Subject: Welding positioner for our repair depots

Hello,

We repair pump casings, valve bodies and pipe flanges in our own depots, and we build most of our equipment ourselves. Our welders now turn heavy work with a crane. We need a floor-standing welding positioner: a powered table that turns and tilts the work until the seam lies flat. We plan to build 60 a year.

It must carry 454 kg, with the centre of gravity up to 152 mm above the table face or off the table's axis. We rate such machines at 1,350 N m for tilting and 680 N m for turning. The table is 762 mm across. Our fixtures centre on a 50 mm hole and use M12 T-nuts for 18 mm slots. Bare flanges 8 to 25 mm thick must clamp down too.

It should tilt from level to at least 135 degrees, and reach vertical within 30 s. The table must turn endlessly at 0.15 to 1.5 rpm, with the welder's hands free. If the power fails, nothing may move. The level table should be no more than 1,100 mm above the floor.

We weld at up to 500 A, half the time. The work lead must stay put while the table turns, and the current must not ruin the bearings.

Depots have 220 V three-phase, 60 Hz, on L15-20 sockets, with 1,000 W to spare. Grinding dust and splashes call for IP54. With the table level, the machine must fit a floor space of 2,000 by 1,050 mm, and it must not tip before it is bolted down. Our tail lifts take 550 kg.

Our fitters will look after it, so bearings, seals, motors and switchgear should be catalogue items. This is a middle-priced workshop machine: sturdy, with nothing for show.

Regards,
Depot Equipment

**Design reasoning**

**Where the tilt line goes**

The work weighs 4,450 N. At 152 mm off the table's axis it needs 4,450 × 0.152 = 676 N m, which is the 680 N m rating. The tilt torque depends on where I put the tilt axis.

The usual cradle has trunnions under the table. With the axis 200 mm below the face, work with its centre 152 mm above the face needs 4,450 × 0.352 = 1,566 N m. That is over the 1,350 rating before the cradle's own weight is counted, and the seam also swings away from the welder. So I run the tilt axis through the middle of the table, 10 mm above the face. Work 152 mm high and 152 mm off centre together then has a lever of √(142² + 152²) = 208 mm and needs at most 926 N m. That leaves 424 N m for the arm's own unbalance, which I have yet to sum.

A level axis at that height would put the arm's hub above the face, in the way of wide work. I let the axis fall 15 degrees toward the rear, and the highest corner of the arm's root comes 21 mm below the face. The slope has a price: the most a table can tilt is twice (90 minus the slope). At 22.5 degrees I would have only the 135 that is asked. At 15 degrees the limit is 150, and a swing of 175 degrees each way gives 149.6.

**Carrying everything from one side**

One post stands behind the table. A barrel on top holds the tilt shaft, and the shaft carries the arm as a cantilever. A second post in front would cut the bending, but it would stand where the welder does.

The shaft is C45, 80 mm at the front bearing with a 30 mm bore. With the work 152 mm forward, the lever to the shoulder is 840 mm, so the work gives 3.7 kN m. The arm and table, about 300 kg by estimate, add some 1.5. Over a section modulus of 49.3 cm³ that is 106 MPa, and a 5 mm radius eases the shoulder. C45 this thick yields at about 275 MPa, but the bending reverses as the arm swings, so fatigue at that notch must be worked out before release. Taper roller bearings 30216 and 30214 have their wide ends outward, so their effective span is longer than the barrel's shoulders suggest.

The arm is a welded S235 box, 100 mm deep, with a 10 mm floor and 8 mm roof and webs. A solid arm would eat the mass limit. The post is S355 tube, 127 × 8; work, arm and table bend it with about 4,450 × 0.81 + 1,500 = 5.1 kN m, or 61 MPa against a yield of 355.

The base is two channels, 100 × 40, spread to 860 mm inside at the toes. The point where the axes meet is 267 mm from either leg, measured square to it. The work's centre never strays more than 208 mm from that point, so the work cannot tip the machine in any pose. Four 18 mm holes take floor anchors.

**Two drives and one cable**

Tilt has to hold itself, which plain spur gears could do only with a brake. A single-start worm drives a 66-tooth bronze wheel behind a 43:1 reducer. The 0.37 kW brake motor gives 2.02 N m, so 2.02 × 43 × 66 × 0.4 = 2,290 N m at the shaft. The motor relay trips at 2,700. The worm's lead angle is 4.8 degrees, which friction should hold; vibration could make it creep, so the motor's brake backs it up. At 1,350 N m the teeth carry 1,350 / 0.1655 = 8.2 kN, and at the trip 16.3 kN; their strength and wear are not yet calculated. The wheel sits on a spline, and a shim centres it on the worm.

The table needs a wide speed range. At 0.15 rpm its motor turns at only 135 rpm, where an induction motor's own fan hardly cools it. I take a DC gearmotor with a self-locking worm stage, 150:1, and a 17-tooth pinion on a 102-tooth gear. That gives 2.02 × 900 × 0.44 = 800 N m and 1.94 rpm. At worst, tilted 58 degrees with the work off centre too, the spindle's 55 mm shoulder sees 4,450 × √(0.24² + 0.152²) = 1,264 N m from the work, or 77 MPa. It turns under that load, so its 2 mm radius needs the same fatigue sum as the tilt shaft. A foot switch runs the table; two hold-to-run buttons work the tilt.

This motor rides on the arm, so its cable passes through the hollow tilt shaft. A slip ring would allow endless tilt, which nobody needs. The cable twists 175 degrees over about 0.63 m, or 278 degrees a metre, against the 360 it is rated for. Two cams and limit switches stop the tilt. On a reversed supply they would fail to, so a phase relay keeps the main contactor open.

**Welding current past the bearings**

If the work lead went on the frame, the current would cross both sets of bearings. Instead a sprung copper shoe presses under the table gear. From there the path is insulated: a 95 mm² cable under the arm, a copper post, a steel ring round the tilt shaft, a second shoe, and a fixed M12 stud for the work lead. It is sized for 600 A at half duty. Each spring presses with 310 N. The shoes wear, so each comes out with its guide or holder once its lead is off and two or three screws are out.

**Holding the work**

The table is S355, 19 mm thick, with a 50 mm centre hole and four T-slots. A closed trough under each slot keeps spatter off the gear. A bolted cross carries four jaws, whose heel screws level them on work from 6 to 30 mm thick. A balance arm on the arm's root, with two weights of 1.6 kg, would have a moment too small to count, so there is none.

**Making and fitting it**

At 60 a year, dies don't pay. Plates are laser-cut, channels sawn and round pieces turned. Seats that matter are finished after welding, because welding moves them. Only the gear case and the wheel's hub are cast: the case joins a drum and a crossing worm housing, which would be long to weld and hard to keep true.

The arm goes in from the front with its shaft, front bearing's cone and ring on. Then come the rear bearing's cone, gear case and wheel. The worm is wound in through the wheel's teeth, and the tilt motor goes on below. The table, with spindle and gear, drops in from above. Grease nipples serve the barrel, worm, case and spindle. The tilt switches are set through a window in the control panel.

**Check against the request**

- Load: to be tested, once the sums owed for the arm's unbalance, shaft, spindle and wheel teeth are done. By calculation tilt has 2,290 N m for 1,350 and the table has 800 for 680, which is the thinner margin; both rest on estimated efficiencies.
- Table, slots, centre hole and clamping: met, 762 mm, 18 mm, 50 mm, and 6 to 30 mm. The cross covers the slots and the hole, so it comes off for fixtures. The spindle's pilot leaves the hole only 7 mm deep: the depots must tell us their spigots' length, and longer ones need a shorter pilot.
- Tilt: met, 149.6 degrees for 135; vertical comes after 94 degrees of swing, in 25 s of the 30 allowed.
- Turning: endless and hands-free, met with the foot switch. Top speed met at 1.94 rpm for 1.5; steady running at 0.15 to be tested.
- Holding without power: to be tested under full load. Vibration could make the table's worm creep too. Holding the work takes up to 680 / 900 = 0.76 N m at the motor, so the motor has a spring-applied brake of 2 N m, fed by two cores of the arm's cable through a five-pin plug. The phase relay cuts that feed too, so the brake also closes if a single phase is lost.
- Face height: met, 990 mm of 1,100.
- Floor space: met, about 1,740 × 940 mm in 2,000 × 1,050.
- Tipping: met for the work in every pose, 208 mm against 267. Where the bare machine's own centre of gravity falls with the arm swung aside is still to be calculated.
- Mass: met for 550 kg. The rating is 478 kg, which is my sum of the pieces, to be weighed.
- Welding current: 600 A by design for 500; heating at the shoes to be tested. The work lead stays put on its fixed stud: met. The bearings lie outside the current's path; whether grinding dust can bridge the insulation is to be tested.
- Supply: plug and voltage met. At the speed controller's 4 A limit both motors together would need 180 × 4 + 370 = 1,090 W before losses, so an interlock lets only one run at a time: the foot switch's relay cuts off the tilt buttons. The table alone then needs 720 W, and its brake and the controls up to 36 W, before losses; the draw is to be measured.
- IP54: gaskets, bonded seals and glands are in place; to be tested.
- Catalogue items: met for bearings, shaft seals, motors and switchgear. A relay board of our own would miss, so two plug-in relays and a small terminal block do its work. Gaskets, worm, wheel and shoes are our own. The gaskets are already cut from bought foam and jointing paper.
- Price: not costed; parts and hours must be priced before release.

Weak spots: there is no mechanical tilt stop and no position readout, and the eye bolt lifts the arm alone, never the machine. I accept only the missing readout. If a limit switch sticks, the live cable can twist until it tears, so a second switch each way must open the main contactor: missed. One more cam and switch could serve both ways, meeting at 180 degrees. But the two cams end 1.5 mm short of the shaft's end, and the control panel's gland nut and earth screw stand where a longer shaft and a third cam would turn. The shaft's end, the panel and its wiring have to be worked out for it. The frame needs lifting points of its own, placed round the weighed machine's centre of gravity: missed too. The first machine has to be weighed, and the points and their slings worked out from that.

Neither of these is in the model below yet, and I won't release it without both.

design.py (build123d, millimetres) builds the pieces and their assembly, and ends with product, the parts list, where each made piece names the folder of its shop programs. Its other words: bodies: what moves as one, the first standing still; joins: how the copies of a body hold; joints: a tree, each at 0 in the pose drawn; flexible: thin and springy; stops: copies that meet at the end of a range; couples: gears, screws, belts and cables; followers: pushed along until they touch; springs: their two ends; cables: drawn only; order: each copy with the way it comes from, and how far; show: about six seconds of the product at work; carries: the load of its use; yearly: how many are made in a year; spec: the ratings, loads, sizes and flows of such a product; lead: screwed in along its way; drives: what moves each axis; tools: tool points with their payload; unit: two parts of one bought reducer or screw; tolerances: datums, sizes and fits that matter, by piece. Part 1 of 4:

FILE: design.py
import math
from collections import namedtuple
from functools import cache

from build123d import *


def sin(degrees):
    return math.sin(math.radians(degrees))


def cos(degrees):
    return math.cos(math.radians(degrees))


def tan(degrees):
    return math.tan(math.radians(degrees))


def bolt_circle(count, diameter, first=0, centre=(0, 0)):
    angles = [first + 360 * k / count for k in range(count)]
    return [(centre[0] + diameter / 2 * cos(a), centre[1] + diameter / 2 * sin(a)) for a in angles]


def corners(x, y, centre=(0, 0)):
    return [(centre[0] + i * x, centre[1] + j * y) for i, j in ((1, 1), (-1, 1), (-1, -1), (1, -1))]


def facing(way, at=(0, 0, 0), x=None):
    """A plane through a point that looks the given way."""
    return Plane(origin=at, x_dir=x or ((0, 1, 0) if way[0] else (1, 0, 0)), z_dir=way)


ON = (Align.CENTER, Align.CENTER, Align.MIN)
UNDER = (Align.CENTER, Align.CENTER, Align.MAX)
UP, DOWN, FRONT, REAR, LEFT, RIGHT = (0, 0, 1), (0, 0, -1), (-1, 0, 0), (1, 0, 0), (0, 1, 0), (0, -1, 0)
FLIP = Rot(180, 0, 0)

PITCH = {3: 0.5, 4: 0.7, 5: 0.8, 6: 1, 8: 1.25, 10: 1.5, 12: 1.75, 16: 2, 20: 1.5}  # M20 is the glands' fine thread
TAP_DRILL = {3: 2.5, 4: 3.3, 5: 4.2, 6: 5, 8: 6.8, 10: 8.5, 12: 10.2, 16: 14, 20: 18.5}
CLEAR = {3: 3.4, 4: 4.5, 5: 5.5, 6: 6.6, 8: 9, 10: 11, 12: 13.5, 16: 17.5}
COUNTERSINK = {CLEAR[10]: 22.6, CLEAR[12]: 27.1}
SPIGOT_PLAY, SLIP, SHRINK, WELD_PLAY = 0.04, 0.02, 0.09, 0.3
CASE_PLAY, RIM_PLAY = 0.12, 0.1  # the two large spigots, whose bores are milled
TIGHT, HOUSED = 0.02, 0.04  # bearing rings: the middle of m6 on shafts, and about that of P7 in housings

# A pattern of holes: spots (x, y) at height z, drilled from above (side 1) or below (-1), on XY or another plane.
# kind: "plain" (through), "tapped" (through), "blind" (tapped to depth), "sunk" (flat-bottomed) or "countersunk".
Holes = namedtuple("Holes", "spots z d depth kind side plane", defaults=("plain", 1, Plane.XY))

Cove = namedtuple("Cove", "d z r")  # a radius in the corner of a shaft's shoulder


def mouths(holes, lift=0):
    """A place at each hole, lifted off its mouth, with z out of the metal."""
    turn = Location() if holes.side > 0 else FLIP
    return [holes.plane.location * Pos(x, y, holes.z + holes.side * lift) * turn for x, y in holes.spots]


def drilled_depth(holes):
    return holes.depth + 2 * PITCH[holes.d]


def drill(*patterns):
    """Takes hole patterns out of the part that is being built."""
    for holes in patterns:
        with Locations(*mouths(holes)):
            Cylinder(holes.d / 2, holes.depth, align=UNDER, mode=Mode.SUBTRACT)
            if holes.kind == "countersunk":
                Cone(0, COUNTERSINK[holes.d] / 2, COUNTERSINK[holes.d] / 2, align=UNDER, mode=Mode.SUBTRACT)
            if holes.kind == "blind":
                core = TAP_DRILL[holes.d] / 2
                Cylinder(core, drilled_depth(holes), align=UNDER, mode=Mode.SUBTRACT)
                with Locations((0, 0, -drilled_depth(holes))):
                    Cone(0, core, core / tan(70), align=UNDER, mode=Mode.SUBTRACT)


def stepped(start, *steps, inside=False):
    """The outline (r, z) of a shaft or bore from steps (diameter, up to z, chamfer, its length to its depth), with its standing edges chamfered."""
    out, points, z = -1 if inside else 1, [], start
    for k, (d, to, *edge) in enumerate(steps):
        rises = [out * (d - steps[n][0]) / 2 if 0 <= n < len(steps) else d for n in (k - 1, k + 1)]
        low, high = (max(0, min(edge[0] if edge else 1, rise)) for rise in rises)
        run = edge[1] if len(edge) > 1 else 1
        points += [(d / 2 - out * low, z), (d / 2, z + run * low), (d / 2, to - run * high), (d / 2 - out * high, to)]
        z = to
    return [p for k, p in enumerate(points) if not k or math.dist(p, points[k - 1]) > 1e-6]


def section(outside, bore=None):
    return outside + (bore[::-1] if bore else [(0, outside[-1][1]), (0, outside[0][1])])


# ---------------------------------------------------------------- Axes
SLOPE = 15  # the tilt axis rises toward the table
TABLE_X, TABLE_Z, AXES_MEET_Z = 510, 990, 1000
HEAD_REACH = 955  # along the tilt axis, from the gear case to the table's axis
TILT_RANGE = 175
TABLE_POSE = 30
PAYLOAD_KG, PAYLOAD_N, PAYLOAD_OFF, TILT_TORQUE, TABLE_TORQUE = 454, 4450, 152, 1350, 680  # the offset and the work's torques (N m)
ARM_Z, POST_X = 787, 1168
FORWARD = (-cos(SLOPE), 0, sin(SLOPE))
# The head's frame: z forward along the tilt axis from the gear case's front, x toward the tilt motor.
HEAD = facing(FORWARD, (TABLE_X + HEAD_REACH * cos(SLOPE), 0, AXES_MEET_Z - HEAD_REACH * sin(SLOPE)), RIGHT).location
ARM = Pos(TABLE_X, 0, ARM_Z)  # on the table's axis, at the arm's underside
TABLE = ARM * Rot(0, 0, TABLE_POSE)

# ---------------------------------------------------------------- Base and post
CHANNEL_H, CHANNEL_W, CHANNEL_T = 100, 40, 6
TOE_Y, SPLAY, TOE_MITRE = 430, 16.5, 58
TOE_CAP_L = 179
FRONT_CROSS_X, MID_CROSS_X, REAR_CROSS_X = 208, 970, 1325
REAR_CROSS_HALF, REAR_MITRE = 220, 50
LEG_L = REAR_CROSS_X / cos(SPLAY)
TOE_MIDDLE = CHANNEL_H / 2 * tan(TOE_MITRE)
ANCHOR_D, ANCHOR_FROM_BACK = 18, 23
LEG_ANCHOR_X, REAR_ANCHOR_X = 190, 235
NAMEPLATE_W, NAMEPLATE_H, NAMEPLATE_T = 384, 94, 1.5
NAMEPLATE_SPOTS = corners(184, 36)
NAMEPLATE_TAPS = Holes(NAMEPLATE_SPOTS, 0, 4, CHANNEL_T, "tapped", -1)
SEAT_T = 12
SEAT_OUTLINE = [(-208, -178), (192, -165), (192, 165), (-208, 178)]
POST = Pos(POST_X, 0, CHANNEL_H + SEAT_T)
POST_D, POST_H, SLEEVE_D, SLEEVE_FOOT = 127, 556, 152.4, 288
POST_WALL, POST_SEAT_D, VENT_D = 8, 125, 10  # post and sleeve are turned to fit, whatever their tubes' tolerance
POST_OUTSIDE = stepped(0, (POST_D, SLEEVE_FOOT, 0), (POST_SEAT_D, POST_H))
SLEEVE_INSIDE = stepped(0, (POST_SEAT_D + WELD_PLAY, POST_H - SLEEVE_FOOT, 0.3), inside=True)
POST_CAP_D, POST_CAP_T = 144, 10
GUSSET_T, GUSSET_REACH, GUSSET_H, GUSSET_NIB = 10, 94, 190, 10
CHEEK_T, CHEEK_GAP = 12, 100
CHEEK_OUT = CHEEK_GAP / 2 + CHEEK_T
BACK_PLATE_T, BACK_PLATE_L, BACK_PLATE_AT = 8, 280, 82

# ---------------------------------------------------------------- Bearings and seals
Taper = namedtuple("Taper", "name bore od t b cw roller count angle lean apex s cup_grams cone_grams")
FRONT_BEARING = Taper("30216", 80, 140, 28.25, 26, 22, 14.1, 21, 15.996, 14.195, -202.961, 224.28, 528, 1072)
REAR_BEARING = Taper("30214", 70, 125, 26.25, 24, 21, 12.9, 20, 15.996, 14.144, -179.922, 199.5, 412, 838)
WORM_BEARING = Taper("30207", 35, 72, 18.25, 17, 15, 8.7, 17, 13.856, 11.931, -117.359, 129.395, 106, 214)
UPPER_BEARING = Taper("30211", 55, 100, 22.75, 21, 18, 10.6, 20, 14.931, 13.149, -154.252, 170.338, 231, 469)
LOWER_BEARING = Taper("30210", 50, 90, 21.75, 20, 17, 9.4, 20, 15.996, 14.12, -127.99, 143.474, 178, 362)
Ring = namedtuple("Ring", "bore od width")
PINION_BEARING = Ring(35, 72, 17)
# The barrel's and the spindle's seal are wide enough to pass the cone that is already on the shaft.
BARREL_SEAL, COVER_SEAL, WORM_SEAL, SPINDLE_SEAL = Ring(130, 160, 12), Ring(50, 72, 8), Ring(28, 47, 7), Ring(95, 120, 12)
WHEEL_SHIM, WORM_SHIM, WORM_SHIMS = Ring(70, 90, 1), Ring(56, 72, 0.5), 2  # DIN 988, picked from 0.1 to 1 thick: they centre the wheel on the worm, and leave the worm 0.05 to 0.1 of end float
TILT_NUT, SPINDLE_NUT, TAB_WASHER = Ring(55, 75, 12.5), Ring(45, 65, 10), Ring(45, 56, 1.25)
TAB_W, TAB_ROOT = 6, 20  # the washer's inner tab
TILT_NUT_PITCH, SPINDLE_NUT_PITCH = 2, 1.5
Relief = namedtuple("Relief", "d start end")  # behind a thread
Key = namedtuple("Key", "b h length in_shaft in_hub")  # DIN 6885 A
ARM_KEY, DRIVE_KEY = Key(22, 14, 90, 9, 5.4), Key(8, 7, 40, 4, 3.3)

# ---------------------------------------------------------------- Barrel and tilt shaft, in the head's frame
BARREL_D, BARREL_L = 176, 252
BARREL_FLANGE_D, BARREL_FLANGE_T, BARREL_COVE = 218, 5, 20
COLLAR_D, COLLAR_FROM, COLLAR_SLOPE = 194, 230, 16
COLLAR_GROOVE = Relief(COLLAR_D - 3, 236, 239)
CASE_SPIGOT_D, CASE_SPIGOT_L = 138, 8
BARREL_BORE, FRONT_CUP_AT, REAR_CUP_AT = 110, 208, 18.25
BARREL_OUTSIDE = [*stepped(-CASE_SPIGOT_L, (CASE_SPIGOT_D - CASE_PLAY, 0), (BARREL_FLANGE_D, BARREL_FLANGE_T))[:-2],
                  (BARREL_FLANGE_D / 2, BARREL_FLANGE_T), (BARREL_D / 2, BARREL_FLANGE_T), (BARREL_D / 2, COLLAR_FROM - COLLAR_SLOPE),
                  (COLLAR_D / 2, COLLAR_FROM), (COLLAR_D / 2, BARREL_L - 2), (COLLAR_D / 2 - 2, BARREL_L)]
BARREL_STEPS = [(REAR_BEARING.od - HOUSED, REAR_CUP_AT), (BARREL_BORE, FRONT_CUP_AT, 0), (FRONT_BEARING.od - HOUSED, BARREL_L - BARREL_SEAL.width), (BARREL_SEAL.od, BARREL_L)]
BARREL_INSIDE = stepped(-CASE_SPIGOT_L, *BARREL_STEPS, inside=True)
CASE_SPOTS = bolt_circle(8, 158, 22.5)
BARREL_TAPS = Holes(CASE_SPOTS, 0, 10, 20, "blind", -1)
BARREL_NIPPLE_AT = 170
BARREL_NIPPLE = Holes([(0, 0)], 0, 6, 10, "tapped", 1, facing(FRONT, (1 - BARREL_D / 2, 0, BARREL_NIPPLE_AT)))
BARREL_GREASE_WAY = BARREL_NIPPLE._replace(d=TAP_DRILL[6], depth=(BARREL_D - BARREL_BORE) / 2, kind="plain")
BARREL_NIPPLE_SEAT = BARREL_NIPPLE._replace(z=1, d=14, depth=1, kind="sunk")

RING_D, RING_FROM, RING_TO, FLANGE_TO = 250, 256, 281, 301
HUB_D, HUB_TO, ROOT_T = 160, 475, 25
HUB_BORE, WHEEL_HUB_FROM = 85, -84
SHAFT_BORE, SHAFT_TAIL, SHAFT_NOSE, ARM_KEY_AT = 30, -139, 420, 350
SPLINE_MODULE, SPLINE_TEETH, SPLINE_BACKLASH, SPLINE_BORE, SPLINE_TO = 1.5, 44, 0.08, 63.5, -31  # an involute spline that centres the wheel on its tips
SPLINE_D = SPLINE_MODULE * (SPLINE_TEETH + 2)
SHAFT_NECK, NECK_R = Relief(58, SPLINE_TO, -11), 3  # the hob runs out here
LAND_D, LAND_FROM, LAND_FIT = 100, 243, 0.07  # the seal's collar is pressed on it
TILT_THREAD_FROM = WHEEL_HUB_FROM - 16
SHAFT_RELIEF = Relief(TILT_NUT.bore - 3, WHEEL_HUB_FROM - 1, WHEEL_HUB_FROM + 3)
SHAFT_OUTSIDE = stepped(SHAFT_TAIL, (COVER_SEAL.bore, TILT_THREAD_FROM, 2), (TILT_NUT.bore, SHAFT_RELIEF.start, 1.5), (SHAFT_RELIEF.d, SHAFT_RELIEF.end),
                        (SPLINE_D - SLIP, SHAFT_NECK.start), (SHAFT_NECK.d, SHAFT_NECK.end), (REAR_BEARING.bore + TIGHT, 22), (76, FRONT_CUP_AT - 2),
                        (FRONT_BEARING.bore + TIGHT, LAND_FROM), (LAND_D + LAND_FIT, RING_TO), (HUB_BORE + SHRINK, SHAFT_NOSE, 2))
SHAFT_COVES = [Cove(FRONT_BEARING.bore + TIGHT, LAND_FROM, 5), Cove(HUB_BORE + SHRINK, RING_TO, 3)]
SEAL_COLLAR_FROM = FRONT_CUP_AT + FRONT_BEARING.t  # its lip bridges the cove and backs the front cone
SEAL_COLLAR_OUTSIDE = stepped(SEAL_COLLAR_FROM, (BARREL_SEAL.bore, RING_FROM, 1.5))
SEAL_COLLAR_INSIDE = stepped(SEAL_COLLAR_FROM, (91, LAND_FROM, 0.5), (LAND_D, RING_FROM), inside=True)
SHAFT_INSIDE = stepped(SHAFT_TAIL, (SHAFT_BORE, SHAFT_NOSE, 2), inside=True)

# ---------------------------------------------------------------- Gear case and worm drive, in the head's frame
CASE_D, CASE_DEPTH, CASE_FRONT, CASE_EDGE = 372, 104, -2, 10
CASE_INSIDE_D, CASE_WALL, CASE_BOSS_D, CASE_BOSS_T = 348, 10, 214, 16
DRAFT, STOCK = 1.5, 3
WORM_MODULE, WHEEL_TEETH, WORM_PITCH_D, WORM_BACKLASH = 5, 66, 60, 0.5
WORM_X, WORM_Z = 195, -CASE_DEPTH / 2
THROAT_R = WORM_PITCH_D / 2 + 2  # the pitch radius of the wheel's hob, a little over the worm's, so that grease is drawn in at the teeth's ends
WHEEL_HELIX = math.degrees(math.asin(WORM_MODULE / 2 / THROAT_R))
WORM_LEAD = math.pi * WORM_MODULE / cos(WHEEL_HELIX)
WHEEL_PITCH_R = WHEEL_TEETH * WORM_LEAD / (2 * math.pi)
WORM_PLANE = facing(LEFT, (WORM_X, 0, WORM_Z), FRONT)  # z up the worm, x toward the wheel
WORM = HEAD * WORM_PLANE.location
HOUSING_D, HOUSING_TOP, HOUSING_FOOT = 96, 105, -150
HOUSING_HEAD_D, HOUSING_HEAD_H = CASE_DEPTH, 20  # flush with the drum, so that the casting lies flat on the mill
TUNNEL_D, WORM_SEAT_DEPTH = 78, 32
MESH_WINDOW_W, MESH_WINDOW_FROM, MESH_WINDOW_TO = 52, -92, 78
WORM_SEAT_D, CUP_SPIGOT_L, CUP_RELIEF_D = WORM_BEARING.od + SLIP, 10, 62  # the cups slide, so that the shims set them
CAP_SPOTS = bolt_circle(4, 88, 45)
COVER_CIRCLE, PIN_D, PIN_L = 359, 4, 20
COVER_SPOTS = bolt_circle(8, COVER_CIRCLE, 22.5)
PIN_SPOTS = [(COVER_CIRCLE / 2 * cos(a), COVER_CIRCLE / 2 * sin(a)) for a in (90, 225)]  # they centre the cover and its seal
CASE_HOLES = Holes(CASE_SPOTS, 0, CLEAR[10], CASE_BOSS_T + STOCK)
CASE_SEATS = Holes(CASE_SPOTS, -CASE_BOSS_T - STOCK, 18, STOCK, "sunk", -1)
COVER_TAPS = Holes(COVER_SPOTS, -CASE_DEPTH, 5, 12, "blind", -1)
CASE_PIN_HOLES = Holes(PIN_SPOTS, -CASE_DEPTH, PIN_D, 11, "sunk", -1)
CAP_TAPS = Holes(CAP_SPOTS, HOUSING_TOP, 8, 16, "blind", 1, WORM_PLANE)
FOOT_TAPS = CAP_TAPS._replace(z=HOUSING_FOOT, side=-1)
# The case is packed with grease. Fresh grease goes in on the worm's thread; a valve vents the case, and old grease is driven out at the plug.
CASE_NIPPLE = Holes(bolt_circle(2, 280), CASE_FRONT - 1.5, 6, CASE_WALL - 1.5, "tapped")  # the second is the valve's
CASE_NIPPLE_SEAT = CASE_NIPPLE._replace(z=CASE_FRONT, d=14, depth=1.5, kind="sunk")
DRAIN_TAP = CASE_NIPPLE._replace(spots=[(80, -132)], d=20)
DRAIN_SEAT = CASE_NIPPLE_SEAT._replace(spots=DRAIN_TAP.spots, d=26)
WORM_NIPPLE = Holes([(WORM_X + 2, -10)], WORM_Z - HOUSING_D / 2 + 1.5, 6, 9, "tapped", -1)
WORM_NIPPLE_SEAT = WORM_NIPPLE._replace(z=WORM_Z - HOUSING_D / 2, d=14, depth=1.5, kind="sunk")

WORM_HALF, WORM_NECK_D, WORM_TAIL, WORM_KEY_AT = 47, 46, -216, -193
WORM_TIP_D, WORM_ROOT_D = WORM_PITCH_D + 2 * WORM_MODULE, WORM_PITCH_D - 2.5 * WORM_MODULE
WORM_ROOT_WIDTH = WORM_LEAD / 2 - 2.5 * WORM_MODULE * tan(20)
TOP_CUP_AT, BOTTOM_CUP_AT = HOUSING_TOP - CUP_SPIGOT_L, HOUSING_FOOT + CUP_SPIGOT_L
WORM_OUTSIDE = stepped(WORM_TAIL, (WORM_SEAL.bore - SLIP, BOTTOM_CUP_AT - 2), (WORM_BEARING.bore + TIGHT, BOTTOM_CUP_AT + WORM_BEARING.t), (WORM_NECK_D, -WORM_HALF),
                       (WORM_TIP_D, WORM_HALF, 4), (WORM_NECK_D, TOP_CUP_AT - WORM_BEARING.t), (WORM_BEARING.bore + TIGHT, TOP_CUP_AT - 1))
CAP_T, CAP_FLAT = 12, 41  # the flat clears the drum
CAP_SPIGOT_L = CUP_SPIGOT_L - WORM_SHIMS * WORM_SHIM.width
CAP_OUTSIDE = stepped(-CAP_SPIGOT_L, (WORM_SEAT_D - SPIGOT_PLAY, 0), (HOUSING_HEAD_D, CAP_T, 2))
CAP_INSIDE = [(CUP_RELIEF_D / 2, -CAP_SPIGOT_L), (CUP_RELIEF_D / 2, -5), (0, -5)]
CAP_HOLES = Holes(CAP_SPOTS, CAP_T, CLEAR[8], CAP_T)
ADAPTER_D, ADAPTER_T, TILT_PILOT_D = 166, 22, 60
ADAPTER_OUTSIDE = stepped(-ADAPTER_T, (ADAPTER_D, 0, 1.5), (WORM_SEAT_D - SPIGOT_PLAY, CUP_SPIGOT_L))
ADAPTER_INSIDE = stepped(-ADAPTER_T, (TILT_PILOT_D, 4 - ADAPTER_T), (40, -WORM_SEAL.width), (WORM_SEAL.od, 0), (CUP_RELIEF_D, CUP_SPIGOT_L, 0.5), inside=True)
ADAPTER_HOLES = Holes(CAP_SPOTS, -ADAPTER_T, CLEAR[8], ADAPTER_T, "plain", -1)
ADAPTER_SEATS = ADAPTER_HOLES._replace(d=15, depth=9, kind="sunk")
TILT_FACE_D, TILT_FACE_T, TILT_FACE_SPOTS = 150, 14, corners(30, 60)
TILT_FACE_HOLES = Holes(TILT_FACE_SPOTS, 0, CLEAR[8], ADAPTER_T)
TILT_DRIVE = WORM * Pos(0, 0, HOUSING_FOOT - ADAPTER_T)
TILT_REDUCTION, MOTOR_RPM = 43, 1750
TILT_REDUCER_D, TILT_REDUCER_L, TILT_MOTOR_D, TILT_MOTOR_TO, TILT_COWL_D, TILT_COWL_TO = 152, 130, 172, -345, 182, -415
TILT_TERMINALS_AT, TILT_TERMINALS_OUT = -295, 120
TILT_FACE_TAPS = Holes(TILT_FACE_SPOTS, 0, 8, TILT_FACE_T, "tapped")

RIM_D, RIM_BORE, RIM_W, WEB_D, WHEEL_BOSS_D = 343.5, 244, 28, 290, 110
WEB_T = WORM_Z - RIM_W / 2 - WHEEL_HUB_FROM
RIM_SPOTS = bolt_circle(8, 268, 22.5)
RIM_TAPS = Holes(RIM_SPOTS, -RIM_W / 2, 10, RIM_W, "tapped", -1)
WHEEL_HUB_L = REAR_CUP_AT - REAR_BEARING.t - WHEEL_SHIM.width - WHEEL_HUB_FROM
WHEEL_HUB_OUTSIDE = stepped(0, (WEB_D, WEB_T), (RIM_BORE - RIM_PLAY, WEB_T + 4), (WHEEL_BOSS_D, WHEEL_HUB_L))
WHEEL_HUB_INSIDE = stepped(0, (SPLINE_BORE, WHEEL_HUB_L - 6), (REAR_BEARING.bore + 1, WHEEL_HUB_L, 0.5), inside=True)
WEB_HOLES = Holes(RIM_SPOTS, 0, CLEAR[10], WEB_T, "plain", -1)
WEB_WINDOWS = Holes(bolt_circle(6, 178), WEB_T + 4, 50, WEB_T + 4)

# ---------------------------------------------------------------- Boxes
COVER_T, SHEET, BEND_R, CASE_GASKET_T = 10, 1.5, 1.5, 0.5
COVER_LIP_D = 62  # it backs the seal
GASKET_FREE, GASKET_T, LIMITER_D = 2.5, 1.6, 12  # foam as cut, and as squeezed down to the washers that lie in it
SQUEEZED = Pos(0, 0, (GASKET_T - GASKET_FREE) / 2)
COVER = HEAD * facing(DOWN, (0, 0, -CASE_DEPTH - CASE_GASKET_T - COVER_T), FRONT).location  # on the cover's outside, z to the rear
BOX = COVER * Pos(0, 0, GASKET_T)
BOX_W, BOX_H = 246, 300
SHORT_PILLAR, LONG_PILLAR, PANEL_T, SPACER_L = 30, 120, 4, 20
FOAM_T, FOAM_W, FOAM_SQUEEZED = 6, 10, 4
LID_RIM, LID_PLAY, BONDED_T = 14, 3.5, 1
PANEL_Z = SHEET + SHORT_PILLAR
PANEL_TOP = PANEL_Z + PANEL_T
BOX_LID_Z = PANEL_TOP + LONG_PILLAR
PILLAR_SPOTS = corners(100, 125)  # four screws hold the lid
RESET_AT = (78, 0)
CAM_R, CAM_LIFT, CAM_T, CAM_SCREW_ANGLE = 42, 3, 9, 25
SWITCH_T, SWITCH_HINGE, SWITCH_LEVER, SWITCH_TILT, SWITCH_SWING = 10.3, (-11.5, 8.2), 25, 6.89, 6.8
SWITCH_PLACE = Rot(0, 0, -90) * Pos(-12.9, -59.6)  # on the cover, with its roller beside the shaft
SWITCH_HOLES = [(-11.1, 5.15), (11.1, -5.15)]
SWITCH_NC_Y, SWITCH_NO_Y = 4.5, -1.5  # the normally closed and the normally open tab of a V3 switch
MOUNT_T, MOUNT_OUTLINE, MOUNT_SLOTS, MOUNT_TRAVEL = 5, corners(25, 22.5, (7, -13.5)), [(5, -26), (25, -26)], 5  # the slots set the switches' travel
MOUNT_TAPS = Holes(SWITCH_HOLES, MOUNT_T, 3, MOUNT_T, "tapped")
CAM_BORE = COVER_SEAL.bore + 0.1
CAM_TAP = Holes([(0, CAM_T / 2)], CAM_R, 5, CAM_R - CAM_BORE / 2 + 1, "tapped", 1, facing(REAR).rotated((0, 0, CAM_SCREW_ANGLE)))
COVER_HOLES = Holes(COVER_SPOTS, 0, CLEAR[5], COVER_T)
COVER_PIN_HOLES = Holes([(-x, y) for x, y in PIN_SPOTS], 0, PIN_D, COVER_T)
COVER_PILLAR_TAPS = Holes(PILLAR_SPOTS, 0, 6, COVER_T, "tapped")
COVER_MOUNT_TAPS = Holes(MOUNT_SLOTS, 0, 4, 6.5, "blind", 1, Plane(SWITCH_PLACE))
FLOOR_OPENING, PANEL_WINDOW = (-24, 4, 160), (-64, 4, 72, 64)  # cams and switches are set and changed through them
GLAND_HOLE, OPERATOR_HOLE = 20.2, 22.3
BOX_GLANDS, BOX_GLAND_Z = (-70, -20, 30), 85
SWITCH_PLATE_W, SWITCH_PLATE_L, SWITCH_PLATE_T, SWITCH_PLATE_AT = 56, 196, 1, (-8, 84)
OPERATORS = (69, 23, -23, -69)
OPERATOR_L, OPERATOR_POLES, OPERATOR_SEAL_FREE, OPERATOR_SEAL_T = 40, 9, 1, 0.8
STATION_W, STATION_H, STATION_D, STATION_AT = 76, 120, 62, (85, 39)
STATION_SCREWS, STATION_FIXING_Z = (-35, 35), 14
BOX_HOLES = {"back": [FLOOR_OPENING, *((x, y, CLEAR[6]) for x, y in PILLAR_SPOTS)],
             "-y": [(x, BOX_GLAND_Z, GLAND_HOLE) for x in BOX_GLANDS],
             "+x": [(SWITCH_PLATE_AT[0] + y, SWITCH_PLATE_AT[1], OPERATOR_HOLE) for y in OPERATORS],
             "-x": [(STATION_AT[0] + y, STATION_AT[1] + STATION_FIXING_Z, d) for y, d in zip((*STATION_SCREWS, 0), (CLEAR[4], CLEAR[4], GLAND_HOLE))]}
Gear = namedtuple("Gear", "w h deep poles at")  # switchgear on the panel
CONTACTOR, REVERSER, OVERLOAD = Gear(45, 58, 55, 4, (30, 79)), Gear(90, 58, 55, 8, (-40, 79)), Gear(45, 50, 52, 4, (45, 2))
FUSES, SUPPLY, TERMINALS = Gear(54, 58, 50, 3, (-30, -75)), Gear(40, 66, 58, 4, (-80, -75)), Gear(56, 20, 40, 8, (83, 98))
DC_DRIVE, PHASE_RELAY, SIDE_TERMINALS = Gear(92, 76, 45, 8, (0, 22)), Gear(17.5, 70, 60, 2, (56.5, 0)), TERMINALS._replace(at=(0, -48))
LUG_T, EARTH_LUG_T, LOCK_WASHER_T = 4, 0.8, 0.5
STUD_L, STUD_FLANGE_T, STUD_NECK = 8, 1, 2
RELAYS, LINKS = [Gear(28, 50, 62, 3, (x, -80)) for x in (18, 47)], Gear(36, 20, 40, 5, (83, -55))  # plug-in relays K1 and K2, and the terminals where their circuits meet
EARTH_SPOT, COVER_EARTH_SPOT = (8, 28), (-72, -46)
PANEL_W, PANEL_H = 226, 276


def lug_spots(gear, placed=True):
    x, y = gear.at if placed else (0, 0)
    return [(x + side * (gear.w / 2 - 6), y + side * (gear.h / 2 + 5)) for side in (1, -1)]


PANEL_TAPS = Holes([p for gear in (CONTACTOR, REVERSER, OVERLOAD, FUSES, SUPPLY, TERMINALS, *RELAYS, LINKS) for p in lug_spots(gear)], PANEL_T, 4, PANEL_T, "tapped")
PANEL_EARTH_TAP = Holes([EARTH_SPOT], PANEL_T, 4, PANEL_T, "tapped")

SIDE_W, SIDE_H, SIDE_AT = 152, 210, (-280, 136)
SIDE = HEAD * facing(FRONT, (-CHEEK_OUT - SPACER_L - BONDED_T, *SIDE_AT), UP).location  # x forward, z away from the post
SIDE_PANEL_Z = SHEET + 6
SIDE_LID_Z = SIDE_PANEL_Z + PANEL_T + LONG_PILLAR
SIDE_SPOTS, SIDE_LID_SPOTS = [(-36, 82), (-36, -82), (12, 82)], corners(56, 84)  # four screws hold the lid
SIDE_FLOOR_GLANDS, SIDE_REAR_GLANDS, SIDE_FLOOR_GLAND_Z, SIDE_REAR_GLAND_Z = (4, 40), (55, -20), 100, 80
SIDE_HOLES = {"back": [(x, y, CLEAR[6]) for x, y in SIDE_SPOTS],
              "-y": [(x, SIDE_FLOOR_GLAND_Z, GLAND_HOLE) for x in SIDE_FLOOR_GLANDS],
              "-x": [(y, SIDE_REAR_GLAND_Z, GLAND_HOLE) for y in SIDE_REAR_GLANDS]}
SIDE_PANEL_W, SIDE_PANEL_H = 132, 186
SIDE_EARTH_SPOT = (20, -82)
SIDE_GEAR_SPOTS = [p for gear in (DC_DRIVE, SIDE_TERMINALS, PHASE_RELAY) for p in lug_spots(gear)]
SIDE_PANEL_TAPS = Holes([*SIDE_GEAR_SPOTS, SIDE_EARTH_SPOT], PANEL_T, 4, PANEL_T, "tapped")

# ---------------------------------------------------------------- Welding return, insulated from arm and frame so that no bearing carries current
Shoe = namedtuple("Shoe", "body length head_d head_l", defaults=(0, 0))  # its face lies on z = 0
RING_SHOE, GEAR_SHOE = Shoe(70, 205), Shoe(56, 168, 38, 20)  # the one that rubs all day has a broad head
SHOE_BORE, SHOE_PLAY, SHOE_LIFT, STEM_D, STEM_THREAD, STEM_HOLE, STEM_END = 24, 0.2, 4, 12, 34, 12.5, 5
SPRING_D, SPRING_WIRE, SPRING_COILS, SPRING_FITTED, SPRING_FREE = 22, 3, 10, 56, 82  # it presses with 310 N
LEAD_LUG_T, LEAD_LUG_W, LEAD_LUG_L = 4, 24, 20
BRAID_SKEW = 16  # its palms lie one behind the other and are turned toward each other, so that it bends flatwise
BUSH_HOLE, BUSH_D, BUSH_T, INSULATOR_T = 13, 22, 3, 2
HOLDER_W, HOLDER_TOP, HOLDER_BOTTOM, HOLDER_FROM, HOLDER_TO = 40, -60, -120, 114, 216
HOLDER_REBATE = (6, 18)  # clears the barrel's weld
TILT_SHOE_AT, WORK_STUD_AT, WORK_STUD_L, WORK_STUD_IN = (83, -77), (83, -107), 60, 22
HOLDER_SPOTS = [(-108, 160), (-108, 198)]
HOLDER_HOLES = Holes(HOLDER_SPOTS, CHEEK_OUT + HOLDER_W, CLEAR[8], HOLDER_W, "plain", 1, Plane.YZ)
HOLDER_SEATS = HOLDER_HOLES._replace(d=18, depth=12, kind="sunk")
HOLDER_BORE = Holes([TILT_SHOE_AT], HOLDER_TO, SHOE_BORE, HOLDER_TO - RING_FROM + RING_SHOE.body + SHOE_LIFT, "sunk")
HOLDER_SPRING_BORE = HOLDER_BORE._replace(d=SPRING_D + 0.5, depth=HOLDER_TO - RING_FROM + RING_SHOE.body + SPRING_FITTED)
HOLDER_STEM_HOLE = Holes([TILT_SHOE_AT], HOLDER_FROM, STEM_HOLE, 20, "plain", -1)
WORK_STUD_TAP = Holes([WORK_STUD_AT], HOLDER_FROM, 12, WORK_STUD_IN + 3, "blind", -1)

# ---------------------------------------------------------------- Arm, in its own frame
ARM_H, ARM_HALF, FLOOR_T, ROOF_T, RIB_T, WEB_INSET = 100, 90, 10, 8, 8, 8
WEB_H, WEB_Y = ARM_H - FLOOR_T - ROOF_T, ARM_HALF - WEB_INSET
NOSE_X, NOSE_TAB_W, NOSE_TAB_H = -89, 50, 32
BRACKET_Y, BRACKET_FROM, BRACKET_TO, BRACKET_RAKE = -305, 35, 98, 36
CROSS_WEB_X, CROSS_WEB_END, BRACKET_RIB_Y, BRACKET_RIB_L = 80, -297, -208, 94
RAKE_WEB_AT = (CROSS_WEB_X + RIB_T + RIB_T * sin(BRACKET_RAKE), CROSS_WEB_END + 4)
ROOT_BELOW, ROOT_CABLE_Y, ROOT_BUSH = 112, -28, Ring(20, 26, 20)  # the bush keeps the cable off the cut edge
ROOT_CABLE_D = ROOT_BUSH.od + WELD_PLAY
HUB_PIN_D, HUB_PIN_L = 8, 24  # two pins locate the hub for welding
ROOT_PIN_HOLES = Holes(bolt_circle(2, 124, 90), 0, HUB_PIN_D, HUB_PIN_L / 2 + 1, "sunk", -1)
ROOT = HEAD * Pos(0, 0, HUB_TO)
RING_T, RING_BORE, RING_CIRCLE = RING_TO - RING_FROM - INSULATOR_T, 140, 208  # the bore passes the seal's collar
RING_SPOTS, RING_POST_SPOT = bolt_circle(6, RING_CIRCLE, 30), bolt_circle(1, RING_CIRCLE, 240)
RING_POST_D, RING_POST_L, RING_POST_HOLE = 20, 26, 25  # it leads the current through the flange
RING_POST_OUTSIDE, RING_POST_INSIDE = stepped(0, (RING_POST_D, RING_POST_L, 0.3)), stepped(0, (CLEAR[10], RING_POST_L, 0), inside=True)
RING_TAPS = Holes(RING_SPOTS + RING_POST_SPOT, RING_T, 10, 16, "blind")
FLANGE_HOLES = Holes(RING_SPOTS, FLANGE_TO - RING_TO, BUSH_HOLE, FLANGE_TO - RING_TO)
FLANGE_POST_HOLE = FLANGE_HOLES._replace(spots=RING_POST_SPOT, d=RING_POST_HOLE)
RING_OUTSIDE, RING_INSIDE = stepped(0, (RING_D, RING_T)), stepped(0, (RING_BORE, RING_T), inside=True)
FLANGE_OUTSIDE, FLANGE_INSIDE = stepped(0, (RING_D, FLANGE_TO - RING_TO, 3)), stepped(0, (HUB_D + WELD_PLAY, FLANGE_TO - RING_TO), inside=True)
HUB_L, HUB_SEAT_L, HUB_MOUTH, HUB_RELIEF_D = HUB_TO - RING_TO, SHAFT_NOSE + 2 - RING_TO, 3.5, 88  # the mouth clears the shaft's cove
HUB_OUTSIDE = stepped(0, (HUB_D, HUB_L))
HUB_PIN_HOLES = ROOT_PIN_HOLES._replace(z=HUB_L, side=1)
HUB_INSIDE = [(HUB_BORE / 2 + HUB_MOUTH, 0), *stepped(HUB_MOUTH, (HUB_BORE, HUB_SEAT_L, 0), (HUB_RELIEF_D, HUB_L), inside=True)]
EYE_X, EYE_PAD_W, EYE_PAD_T = 352, 44, 16  # the eye hoists the arm alone
EYE_TAP = Holes([(0, 0)], EYE_PAD_T, 12, EYE_PAD_T, "tapped")
HAND_HOLE_AT, HAND_HOLE_D, HATCH_D, HATCH_T = (348, -5), 80, 112, 3  # the motor's cable is threaded through it
HATCH_SPOTS = bolt_circle(4, 98, 45)
HATCH_TAPS = Holes([(HAND_HOLE_AT[0] + x, HAND_HOLE_AT[1] + y) for x, y in HATCH_SPOTS], 0, 6, FLOOR_T, "tapped", -1)
ARM_LEAD_D, ARM_LEAD_Y, CLIP_R, CLIP_REACH, CLIP_T = 17, 76, 10.8, 19, 1.6
CLIP_TAPS = HATCH_TAPS._replace(spots=[(x, ARM_LEAD_Y - CLIP_REACH) for x in (130, 290)])
TABLE_SHOE_X, GUIDE_D, GUIDE_TO, GUIDE_FLANGE_D, GUIDE_FLANGE_T = -170, 42, 106, 76, 10  # guide and shoe come out downward
SHELF_Z, SHELF_T, SHELF_L, SHELF_W, SHELF_TIP_W = 21, 10, 116, 90, 68
GUIDE_SPOTS = bolt_circle(3, 59, 60)
GUIDE_HOLES, SHELF_TAPS = Holes(GUIDE_SPOTS, SHELF_Z - GUIDE_FLANGE_T, CLEAR[6], GUIDE_FLANGE_T, "plain", -1), Holes(GUIDE_SPOTS, 0, 6, SHELF_T, "tapped", -1)
GUIDE_RIB_L, GUIDE_RIB_H = NOSE_X - RIB_T - TABLE_SHOE_X - GUIDE_D / 2 - 2, ARM_H - SHELF_Z - SHELF_T
LEAD_D, LEAD_BEND, LEAD_SWEEP, LEAD_BOLT_Z = 19, 60, 83, -18
THIN_NUT_H = 5
LEAD_LUGS_OUT = RIB_T + BUSH_T + THIN_NUT_H  # the lugs are squeezed between two nuts; the bushes only carry the bolt
LEAD_HOLE = Holes([(0, LEAD_BOLT_Z)], RIB_T, BUSH_HOLE, RIB_T)

# ---------------------------------------------------------------- Table and its drive, in the arm's frame
TABLE_D, TABLE_T, TABLE_PILOT_D = 762, 19, 50
TABLE_UNDER = TABLE_Z - ARM_Z - TABLE_T
SEAT_RECESS_D, SEAT_RECESS = 184, 1  # milled for the spindle after welding
TABLE_SEAT = TABLE_UNDER + SEAT_RECESS
SLOT_W, SLOT_FROM, SLOT_TO, SLOT_EYE_D = 18, 125, 265, 42  # DIN 508 nuts go in from above, through the eye
TROUGH_AT, TROUGH_L, TROUGH_W, TROUGH_H = 191, 190, 56, 14.5  # welded under each slot, it makes a T-slot of it and shuts it off from the gears
TROUGH_WALL, TROUGH_FLOOR, TROUGH_R = 6, 3, 9
SKIRT_D, SKIRT_T, SKIRT_H, SEAM_ANGLE = 640, 5, 44, 0.2
GEAR_MODULE, GEAR_TEETH, PINION_TEETH, GEAR_T, GEAR_BACKLASH = 4, 102, 17, 30, 0.2
GEAR_BORE, SPINDLE_FLANGE_D, SPINDLE_FLANGE_T = 100, 176, 21
GEAR_TOP = TABLE_SEAT - SPINDLE_FLANGE_T
GEAR_UNDER = GEAR_TOP - GEAR_T
GEAR_WINDOWS, GEAR_WINDOW_D = bolt_circle(8, 236, 22.5), 56
TABLE_SPOTS = bolt_circle(8, 140, 22.5)
TABLE_HOLES = Holes(TABLE_SPOTS, TABLE_T, CLEAR[10], TABLE_T, "countersunk")
SPINDLE_HOLES = Holes(TABLE_SPOTS, TABLE_SEAT, CLEAR[10], SPINDLE_FLANGE_T)
GEAR_TAPS = Holes(TABLE_SPOTS, GEAR_T, 10, GEAR_T, "tapped")
SPINDLE_HOUSING_D, SPINDLE_HOUSING_BORE, SPINDLE_HOUSING_FROM, SPINDLE_HOUSING_TO = 130, 80, -8, 128
UPPER_CUP_AT, LOWER_CUP_AT = 92.25, 13  # the locknut stands clear of the housing
TAB_WASHER_TOP = LOWER_CUP_AT - LOWER_BEARING.t
SPINDLE_HOUSING_OUTSIDE = stepped(SPINDLE_HOUSING_FROM, (SPINDLE_HOUSING_D, SPINDLE_HOUSING_TO))
SPINDLE_HOUSING_STEPS = [(LOWER_BEARING.od - HOUSED, LOWER_CUP_AT), (SPINDLE_HOUSING_BORE, UPPER_CUP_AT, 0), (UPPER_BEARING.od - HOUSED, SPINDLE_HOUSING_TO - SPINDLE_SEAL.width),
                         (SPINDLE_SEAL.od, SPINDLE_HOUSING_TO)]
SPINDLE_TAIL, SPINDLE_RELIEF = -24, Relief(SPINDLE_NUT.bore - 2.4, -8.5, -5.5)
SPINDLE_COVE = Cove(UPPER_BEARING.bore + TIGHT, UPPER_CUP_AT + UPPER_BEARING.t, 2)
SPINDLE_LEAD_IN = (2.5, 2.4)  # the land enters its seal against the lip
SPINDLE_OUTSIDE = stepped(SPINDLE_TAIL, (SPINDLE_NUT.bore, SPINDLE_RELIEF.start), (SPINDLE_RELIEF.d, SPINDLE_RELIEF.end), (LOWER_BEARING.bore + TIGHT, LOWER_CUP_AT), (52, UPPER_CUP_AT),
                          (SPINDLE_COVE.d, SPINDLE_COVE.z), (SPINDLE_SEAL.bore, GEAR_UNDER, *SPINDLE_LEAD_IN), (GEAR_BORE - SPIGOT_PLAY, GEAR_TOP),
                          (SPINDLE_FLANGE_D, TABLE_SEAT), (TABLE_PILOT_D - SPIGOT_PLAY, TABLE_SEAT + 11))
TAB_SLOT_W, TAB_SLOT_FLOOR, TAB_SLOT_R, TAB_SLOT_TO = TAB_W + 1, TAB_ROOT - 2, 3, -6.5
SPINDLE_CAP_T, SPINDLE_CAP_FLOOR, SPINDLE_CAP_SPIGOT_L, SPINDLE_CAP_SPOTS = 26, 8, 3, bolt_circle(4, 110, 45)
SPINDLE_CAP_OUTSIDE = stepped(-SPINDLE_CAP_T, (SPINDLE_HOUSING_D, 0), (LOWER_BEARING.od - HOUSED - SPIGOT_PLAY, SPINDLE_CAP_SPIGOT_L))
SPINDLE_CAP_INSIDE = [(0, SPINDLE_CAP_FLOOR - SPINDLE_CAP_T), (SPINDLE_HOUSING_BORE / 2, SPINDLE_CAP_FLOOR - SPINDLE_CAP_T), (SPINDLE_HOUSING_BORE / 2, SPINDLE_CAP_SPIGOT_L)]
SPINDLE_CAP_HOLES = Holes(SPINDLE_CAP_SPOTS, -SPINDLE_CAP_T, CLEAR[6], SPINDLE_CAP_T, "plain", -1)
SPINDLE_CAP_NIPPLE = Holes([(0, 0)], -SPINDLE_CAP_T, 6, SPINDLE_CAP_FLOOR, "tapped", -1)
SPINDLE_CAP_TAPS = Holes(SPINDLE_CAP_SPOTS, SPINDLE_HOUSING_FROM, 6, 14, "blind", -1)

PINION_ANGLE, PINION_DISTANCE = -30, GEAR_MODULE * (GEAR_TEETH + PINION_TEETH) / 2
PINION_AT = (PINION_DISTANCE * cos(PINION_ANGLE), PINION_DISTANCE * sin(PINION_ANGLE))
TABLE_DRIVE = ARM * Pos(*PINION_AT)
PINION = TABLE_DRIVE * Rot(0, 0, PINION_ANGLE)
PINION_FROM, PINION_TO, PINION_TAIL, PINION_KEY_AT, PINION_BEARING_AT = GEAR_UNDER - 3, GEAR_TOP + 1, -72, -32, 96
PINION_OUTSIDE = stepped(PINION_TAIL, (WORM_SEAL.bore - SLIP, 10), (33, PINION_BEARING_AT - 2), (PINION_BEARING.bore + TIGHT, PINION_BEARING_AT + PINION_BEARING.width),
                         (44, PINION_FROM), (GEAR_MODULE * (PINION_TEETH + 2), PINION_TO))
PINION_TAP = Holes([(0, 0)], PINION_TAIL, 10, 24, "blind", -1)
PAD_D, PAD_BORE, PAD_T = 156, 106, 12  # the reducer's seat, faced after welding
PINION_HOUSING_D, PINION_HOUSING_FROM, PINION_HOUSING_TO = 90, 1 - PAD_T, 115
PINION_BORE = PINION_BEARING.od + SPIGOT_PLAY  # one bore for the reducer's pilot and the bearing; the reducer sets the pinion's height
PINION_HOUSING_OUTSIDE = stepped(PINION_HOUSING_FROM, (PINION_HOUSING_D, PINION_HOUSING_TO))
PINION_HOUSING_INSIDE = stepped(PINION_HOUSING_FROM, (PINION_BORE, PINION_HOUSING_TO), inside=True)
TABLE_FACE_SPOTS, TABLE_FACE_T, TABLE_PILOT_L = bolt_circle(4, 126), 20, 6
TABLE_FACE_HOLES = Holes(TABLE_FACE_SPOTS, -PAD_T - TABLE_FACE_T, CLEAR[10], TABLE_FACE_T, "plain", -1)
PAD_TAPS = Holes(TABLE_FACE_SPOTS, 0, 10, PAD_T, "tapped", -1)
TABLE_DRIVE_TAPS = Holes([(PINION_AT[0] + x, PINION_AT[1] + y) for x, y in TABLE_FACE_SPOTS], 0, 10, FLOOR_T, "tapped", -1)  # in line with the pad's
TABLE_REDUCTION, OUTPUT_WEB_T = 150, 10
TABLE_MOTOR_PLANE = facing(LEFT, (38, 0, -142))  # z along the motor
TABLE_MOTOR_D, TABLE_MOTOR_FROM, TABLE_MOTOR_TO, MOTOR_ENTRY_AT, MOTOR_ENTRY_ANGLE = 142, 66, 286, 255, -50
TABLE_BRAKE_D, TABLE_BRAKE_L = 96, 42  # on the motor's end

GUARD_D, GUARD_H, GUARD_T, GUARD_PILLAR = 590, 48, 3, 25
GUARD_PLUG_AT = (0, 228)  # the teeth are greased through it
GUARD_SPOTS = [(-60, 62), (-60, -62), (250, 62), (62, -250)]
GUARD_TAPS = Holes(GUARD_SPOTS, ROOF_T, 6, ROOF_T, "tapped")
GUARD = ARM * Pos(0, 0, ARM_H + GUARD_PILLAR)

CROSS_W, CROSS_REACH, CROSS_T, CROSS_SCREW_R = 124, 392, 20, 240
JAW_R, JAW_STATIONS = 356, (365, 315, 265, 215, 165)
CROSS_TAPS = Holes([p for r in JAW_STATIONS for p in bolt_circle(4, 2 * r)], CROSS_T, 16, CROSS_T, "tapped")
BOLT_RELIEFS = Holes([p for r in JAW_STATIONS if r > SLOT_TO for p in bolt_circle(4, 2 * r)], TABLE_T, SLOT_W, TABLE_T)  # in the table, for the ends of the jaws' bolts

CROSS_HOLES = Holes(bolt_circle(4, 2 * CROSS_SCREW_R), CROSS_T, CLEAR[12], CROSS_T, "countersunk")
JAW_L, JAW_W, JAW_H = 96, 90, 33
JAW_TOE_L, JAW_TOE_H, JAW_TRAVEL = 18, 6, 40  # the toe laps the work's base plate or flange
HEEL_TAPS, HEEL_L = Holes([(30, -30), (30, 30)], JAW_H, 12, JAW_H, "tapped"), 40  # two screws level the jaw on work from 6 to 30 thick
BALL_R, BALL_WASHER, CONE_WASHER = 22, Ring(17, 30, 5.3), Ring(19, 40, 7)  # DIN 6319 C and G
BALL_ABOVE = CONE_WASHER.width - BALL_WASHER.od / 2 * tan(30) + BALL_R / cos(30)  # the ball's centre, over the jaw
JAW_BOLT_SEAT = BALL_ABOVE - math.sqrt(BALL_R ** 2 - BALL_WASHER.bore ** 2 / 4) + BALL_WASHER.width

PEDAL = Pos(500, 900, 0) * Rot(0, 0, -75)
PLUG = Pos(1040, 1240, 0) * Rot(0, 0, 25)


def root_x(z):
    """Where the root plate's leaning face stands at a height in the arm."""
    face = (ARM.inverse() * ROOT * Pos(0, 0, ROOT_T)).position
    return face.X + (z - face.Z) * tan(SLOPE)


def side_view(frame, head_y, head_z):
    """A point of the head's frame as (x, z) in another frame."""
    point = (frame.inverse() * HEAD * Pos(0, head_y, head_z)).position
    return point.X, point.Z


def inside_leg(x):
    return TOE_Y - x * tan(SPLAY)


def upright(frame, y):
    """The place of a plate drawn in side view, with its left face at y."""
    return frame * Plane.XZ.offset(-y).location


CHEEK_EDGE = math.sqrt(SLEEVE_D ** 2 - CHEEK_GAP ** 2) / 2
CHEEK_TOP, CHEEK_REACH = -math.sqrt(BARREL_D ** 2 - CHEEK_GAP ** 2) / 2, COLLAR_FROM - COLLAR_SLOPE
CHEEK_OUTLINE = [(CHEEK_EDGE, SLEEVE_FOOT), (100, SLEEVE_FOOT), *(side_view(POST, y, z) for y, z in ((-150, 62), (CHEEK_TOP, 40), (CHEEK_TOP, CHEEK_REACH), (-128, CHEEK_REACH))), (CHEEK_EDGE, POST_H + POST_CAP_T + 4)]
RIGHT_CHEEK_TAPS = Holes([side_view(POST, y, z) for y, z in HOLDER_SPOTS], CHEEK_T, 8, CHEEK_T, "tapped")
LEFT_CHEEK_TAPS = Holes([side_view(POST, SIDE_AT[0] + y, SIDE_AT[1] + x) for x, y in SIDE_SPOTS], CHEEK_T, 6, CHEEK_T, "tapped")


# ================================================================ Base and post
def channel(start, end, mitres=(0, 0), bevels=(0, 0)):
    """A sawn channel along x, its back on z = 0 and its flanges up."""
    with BuildPart() as bar:
        with BuildSketch(Plane.YZ.offset(start - CHANNEL_H)):
            Rectangle(CHANNEL_H, CHANNEL_W, align=(Align.CENTER, Align.MIN))
            with Locations((0, CHANNEL_T)):
                Rectangle(CHANNEL_H - 2 * CHANNEL_T, CHANNEL_W, align=(Align.CENTER, Align.MIN), mode=Mode.SUBTRACT)
        extrude(amount=end - start + 2 * CHANNEL_H)
        for x, mitre, bevel, keep in zip((start, end), mitres, bevels, (Keep.TOP, Keep.BOTTOM)):
            split(bisect_by=Plane((x, 0, 0), z_dir=(1, -tan(mitre), -tan(bevel))), keep=keep)
    return bar.part


def anchor_holes(xs, side=-1):
    return Holes([(x, ANCHOR_FROM_BACK) for x in xs], -side * CHANNEL_H / 2, ANCHOR_D, CHANNEL_T, "plain", -side, Plane.XZ)


def leg_cuts(hand):
    return TOE_MIDDLE, LEG_L, (hand * TOE_MITRE, 0), (0, -SPLAY)


FRONT_CROSS_CUTS = -inside_leg(FRONT_CROSS_X), inside_leg(FRONT_CROSS_X), (0, 0), (SPLAY, -SPLAY)
MID_CROSS_CUTS = -inside_leg(MID_CROSS_X), inside_leg(MID_CROSS_X), (0, 0), (-SPLAY, SPLAY)
REAR_CROSS_CUTS = -REAR_CROSS_HALF, REAR_CROSS_HALF, (REAR_MITRE, -REAR_MITRE), (0, 0)


def make_right_leg():
    with BuildPart() as leg:
        add(channel(*leg_cuts(1)))
        drill(anchor_holes([LEG_ANCHOR_X]))
    return leg.part


def make_left_leg():
    return mirror(make_right_leg(), Plane.XZ)


def make_front_crossmember():
    with BuildPart() as member:
        add(channel(*FRONT_CROSS_CUTS))
        drill(NAMEPLATE_TAPS)
    return member.part


def make_middle_crossmember():
    return channel(*MID_CROSS_CUTS)


def make_rear_crossmember():
    with BuildPart() as member:
        add(channel(*REAR_CROSS_CUTS))
        drill(anchor_holes([-REAR_ANCHOR_X, REAR_ANCHOR_X]))
    return member.part


def plate(outline, thickness, holes=(), radius=0):
    """A cut plate: its outline, with rounded corners if a radius is given, less round holes (x, y, d)."""
    with BuildPart() as cut:
        with BuildSketch() as blank:
            Polygon(*outline, align=None)
            if radius:
                fillet(blank.vertices(), radius)
            for x, y, d in holes:
                with Locations((x, y)):
                    Circle(d / 2, mode=Mode.SUBTRACT)
        extrude(amount=thickness, dir=UP)
    return cut.part


def strip(length, width):
    return [(0, 0), (length, 0), (length, width), (0, width)]


def washer(outside, bore, thickness, holes=()):
    with BuildPart() as ring:
        with BuildSketch():
            Circle(outside / 2)
            Circle(bore / 2, mode=Mode.SUBTRACT)
            for x, y, d in holes:
                with Locations((x, y)):
                    Circle(d / 2, mode=Mode.SUBTRACT)
        extrude(amount=thickness)
    return ring.part


def sized(spots, d):
    return [(x, y, d) for x, y in spots]


def make_toe_cap():
    return plate(corners(TOE_CAP_L / 2, CHANNEL_W / 2), CHANNEL_T)


def make_nameplate():
    return plate(corners(NAMEPLATE_W / 2, NAMEPLATE_H / 2), NAMEPLATE_T, sized(NAMEPLATE_SPOTS, CLEAR[4]), 5)


def make_seat():
    return plate(SEAT_OUTLINE, SEAT_T, [(0, 0, 2 * VENT_D)], 6)


def make_post():
    return turned(POST_OUTSIDE, stepped(0, (POST_D - 2 * POST_WALL, POST_H, 0)))


def make_sleeve():
    return turned(stepped(0, (SLEEVE_D, POST_H - SLEEVE_FOOT, 0)), SLEEVE_INSIDE)


def make_post_cap():
    return washer(POST_CAP_D, VENT_D, POST_CAP_T)


def make_gusset():
    return plate([(0, 0), (GUSSET_REACH, 0), (GUSSET_REACH, GUSSET_NIB), (GUSSET_NIB, GUSSET_H), (0, GUSSET_H)], GUSSET_T)


def make_right_cheek():
    with BuildPart() as cheek:
        add(plate(CHEEK_OUTLINE, CHEEK_T))
        drill(RIGHT_CHEEK_TAPS)
    return cheek.part


def make_left_cheek():
    with BuildPart() as cheek:
        add(plate(CHEEK_OUTLINE, CHEEK_T))
        drill(LEFT_CHEEK_TAPS)
    return cheek.part


def make_back_plate():
    return plate(corners(CHEEK_GAP / 2, BACK_PLATE_L / 2), BACK_PLATE_T)


# ================================================================ Tilt joint
def turned(outside, bore=None, coves=()):
    with BuildPart() as piece:
        with BuildSketch(Plane.XZ) as profile:
            Polygon(*section(outside, bore), align=None)
            for cove in coves:
                fillet(profile.vertices().sort_by_distance((cove.d / 2, cove.z, 0))[0], cove.r)
        revolve(axis=Axis.Z)
    return piece.part


def sized_ring(size):
    return washer(size.od, size.bore, size.width)


def key_place(key, shaft_d, z):
    """The floor of a keyway on the +x side of a shaft along z."""
    return facing(REAR, (shaft_d / 2 - key.in_shaft, 0, z), UP)


def shaft_keyway(key, shaft_d, z):
    with BuildPart() as room:
        with BuildSketch(key_place(key, shaft_d, z)):
            SlotOverall(key.length, key.b)
        extrude(amount=key.h)
    return room.part


def hub_keyway(key, bore, start, end):
    return Pos(0, 0, start) * Box(bore / 2 + key.in_hub, key.b, end - start, align=(Align.MIN, Align.CENTER, Align.MIN), mode=Mode.PRIVATE)


def make_barrel():
    with BuildPart() as barrel:
        add(turned(BARREL_OUTSIDE, BARREL_INSIDE, [Cove(BARREL_D, BARREL_FLANGE_T, BARREL_COVE)]))
        with BuildSketch(Plane.XY.offset(COLLAR_GROOVE.start)):
            Circle(COLLAR_D)
            Circle(COLLAR_GROOVE.d / 2, mode=Mode.SUBTRACT)
        extrude(amount=COLLAR_GROOVE.end - COLLAR_GROOVE.start, mode=Mode.SUBTRACT)
        drill(BARREL_TAPS, BARREL_NIPPLE_SEAT, BARREL_NIPPLE, BARREL_GREASE_WAY)
    return barrel.part


def tooth_gaps(module, teeth, backlash, start, end):
    with BuildPart() as gaps:
        with BuildSketch(Plane.XY.offset(start)):
            Circle(module * teeth)
            add(involute(module, teeth, backlash), mode=Mode.SUBTRACT)
        extrude(amount=end - start, dir=UP)
    return gaps.part


def make_tilt_shaft():
    with BuildPart() as shaft:
        add(turned(SHAFT_OUTSIDE, SHAFT_INSIDE, [*SHAFT_COVES, *(Cove(SHAFT_NECK.d, z, NECK_R) for z in (SHAFT_NECK.start, SHAFT_NECK.end))]))
        add(tooth_gaps(SPLINE_MODULE, SPLINE_TEETH, SPLINE_BACKLASH, SHAFT_RELIEF.start, SPLINE_TO + NECK_R), mode=Mode.SUBTRACT)
        add(shaft_keyway(ARM_KEY, HUB_BORE, ARM_KEY_AT), mode=Mode.SUBTRACT)
    return shaft.part


def make_seal_collar():
    return turned(SEAL_COLLAR_OUTSIDE, SEAL_COLLAR_INSIDE)
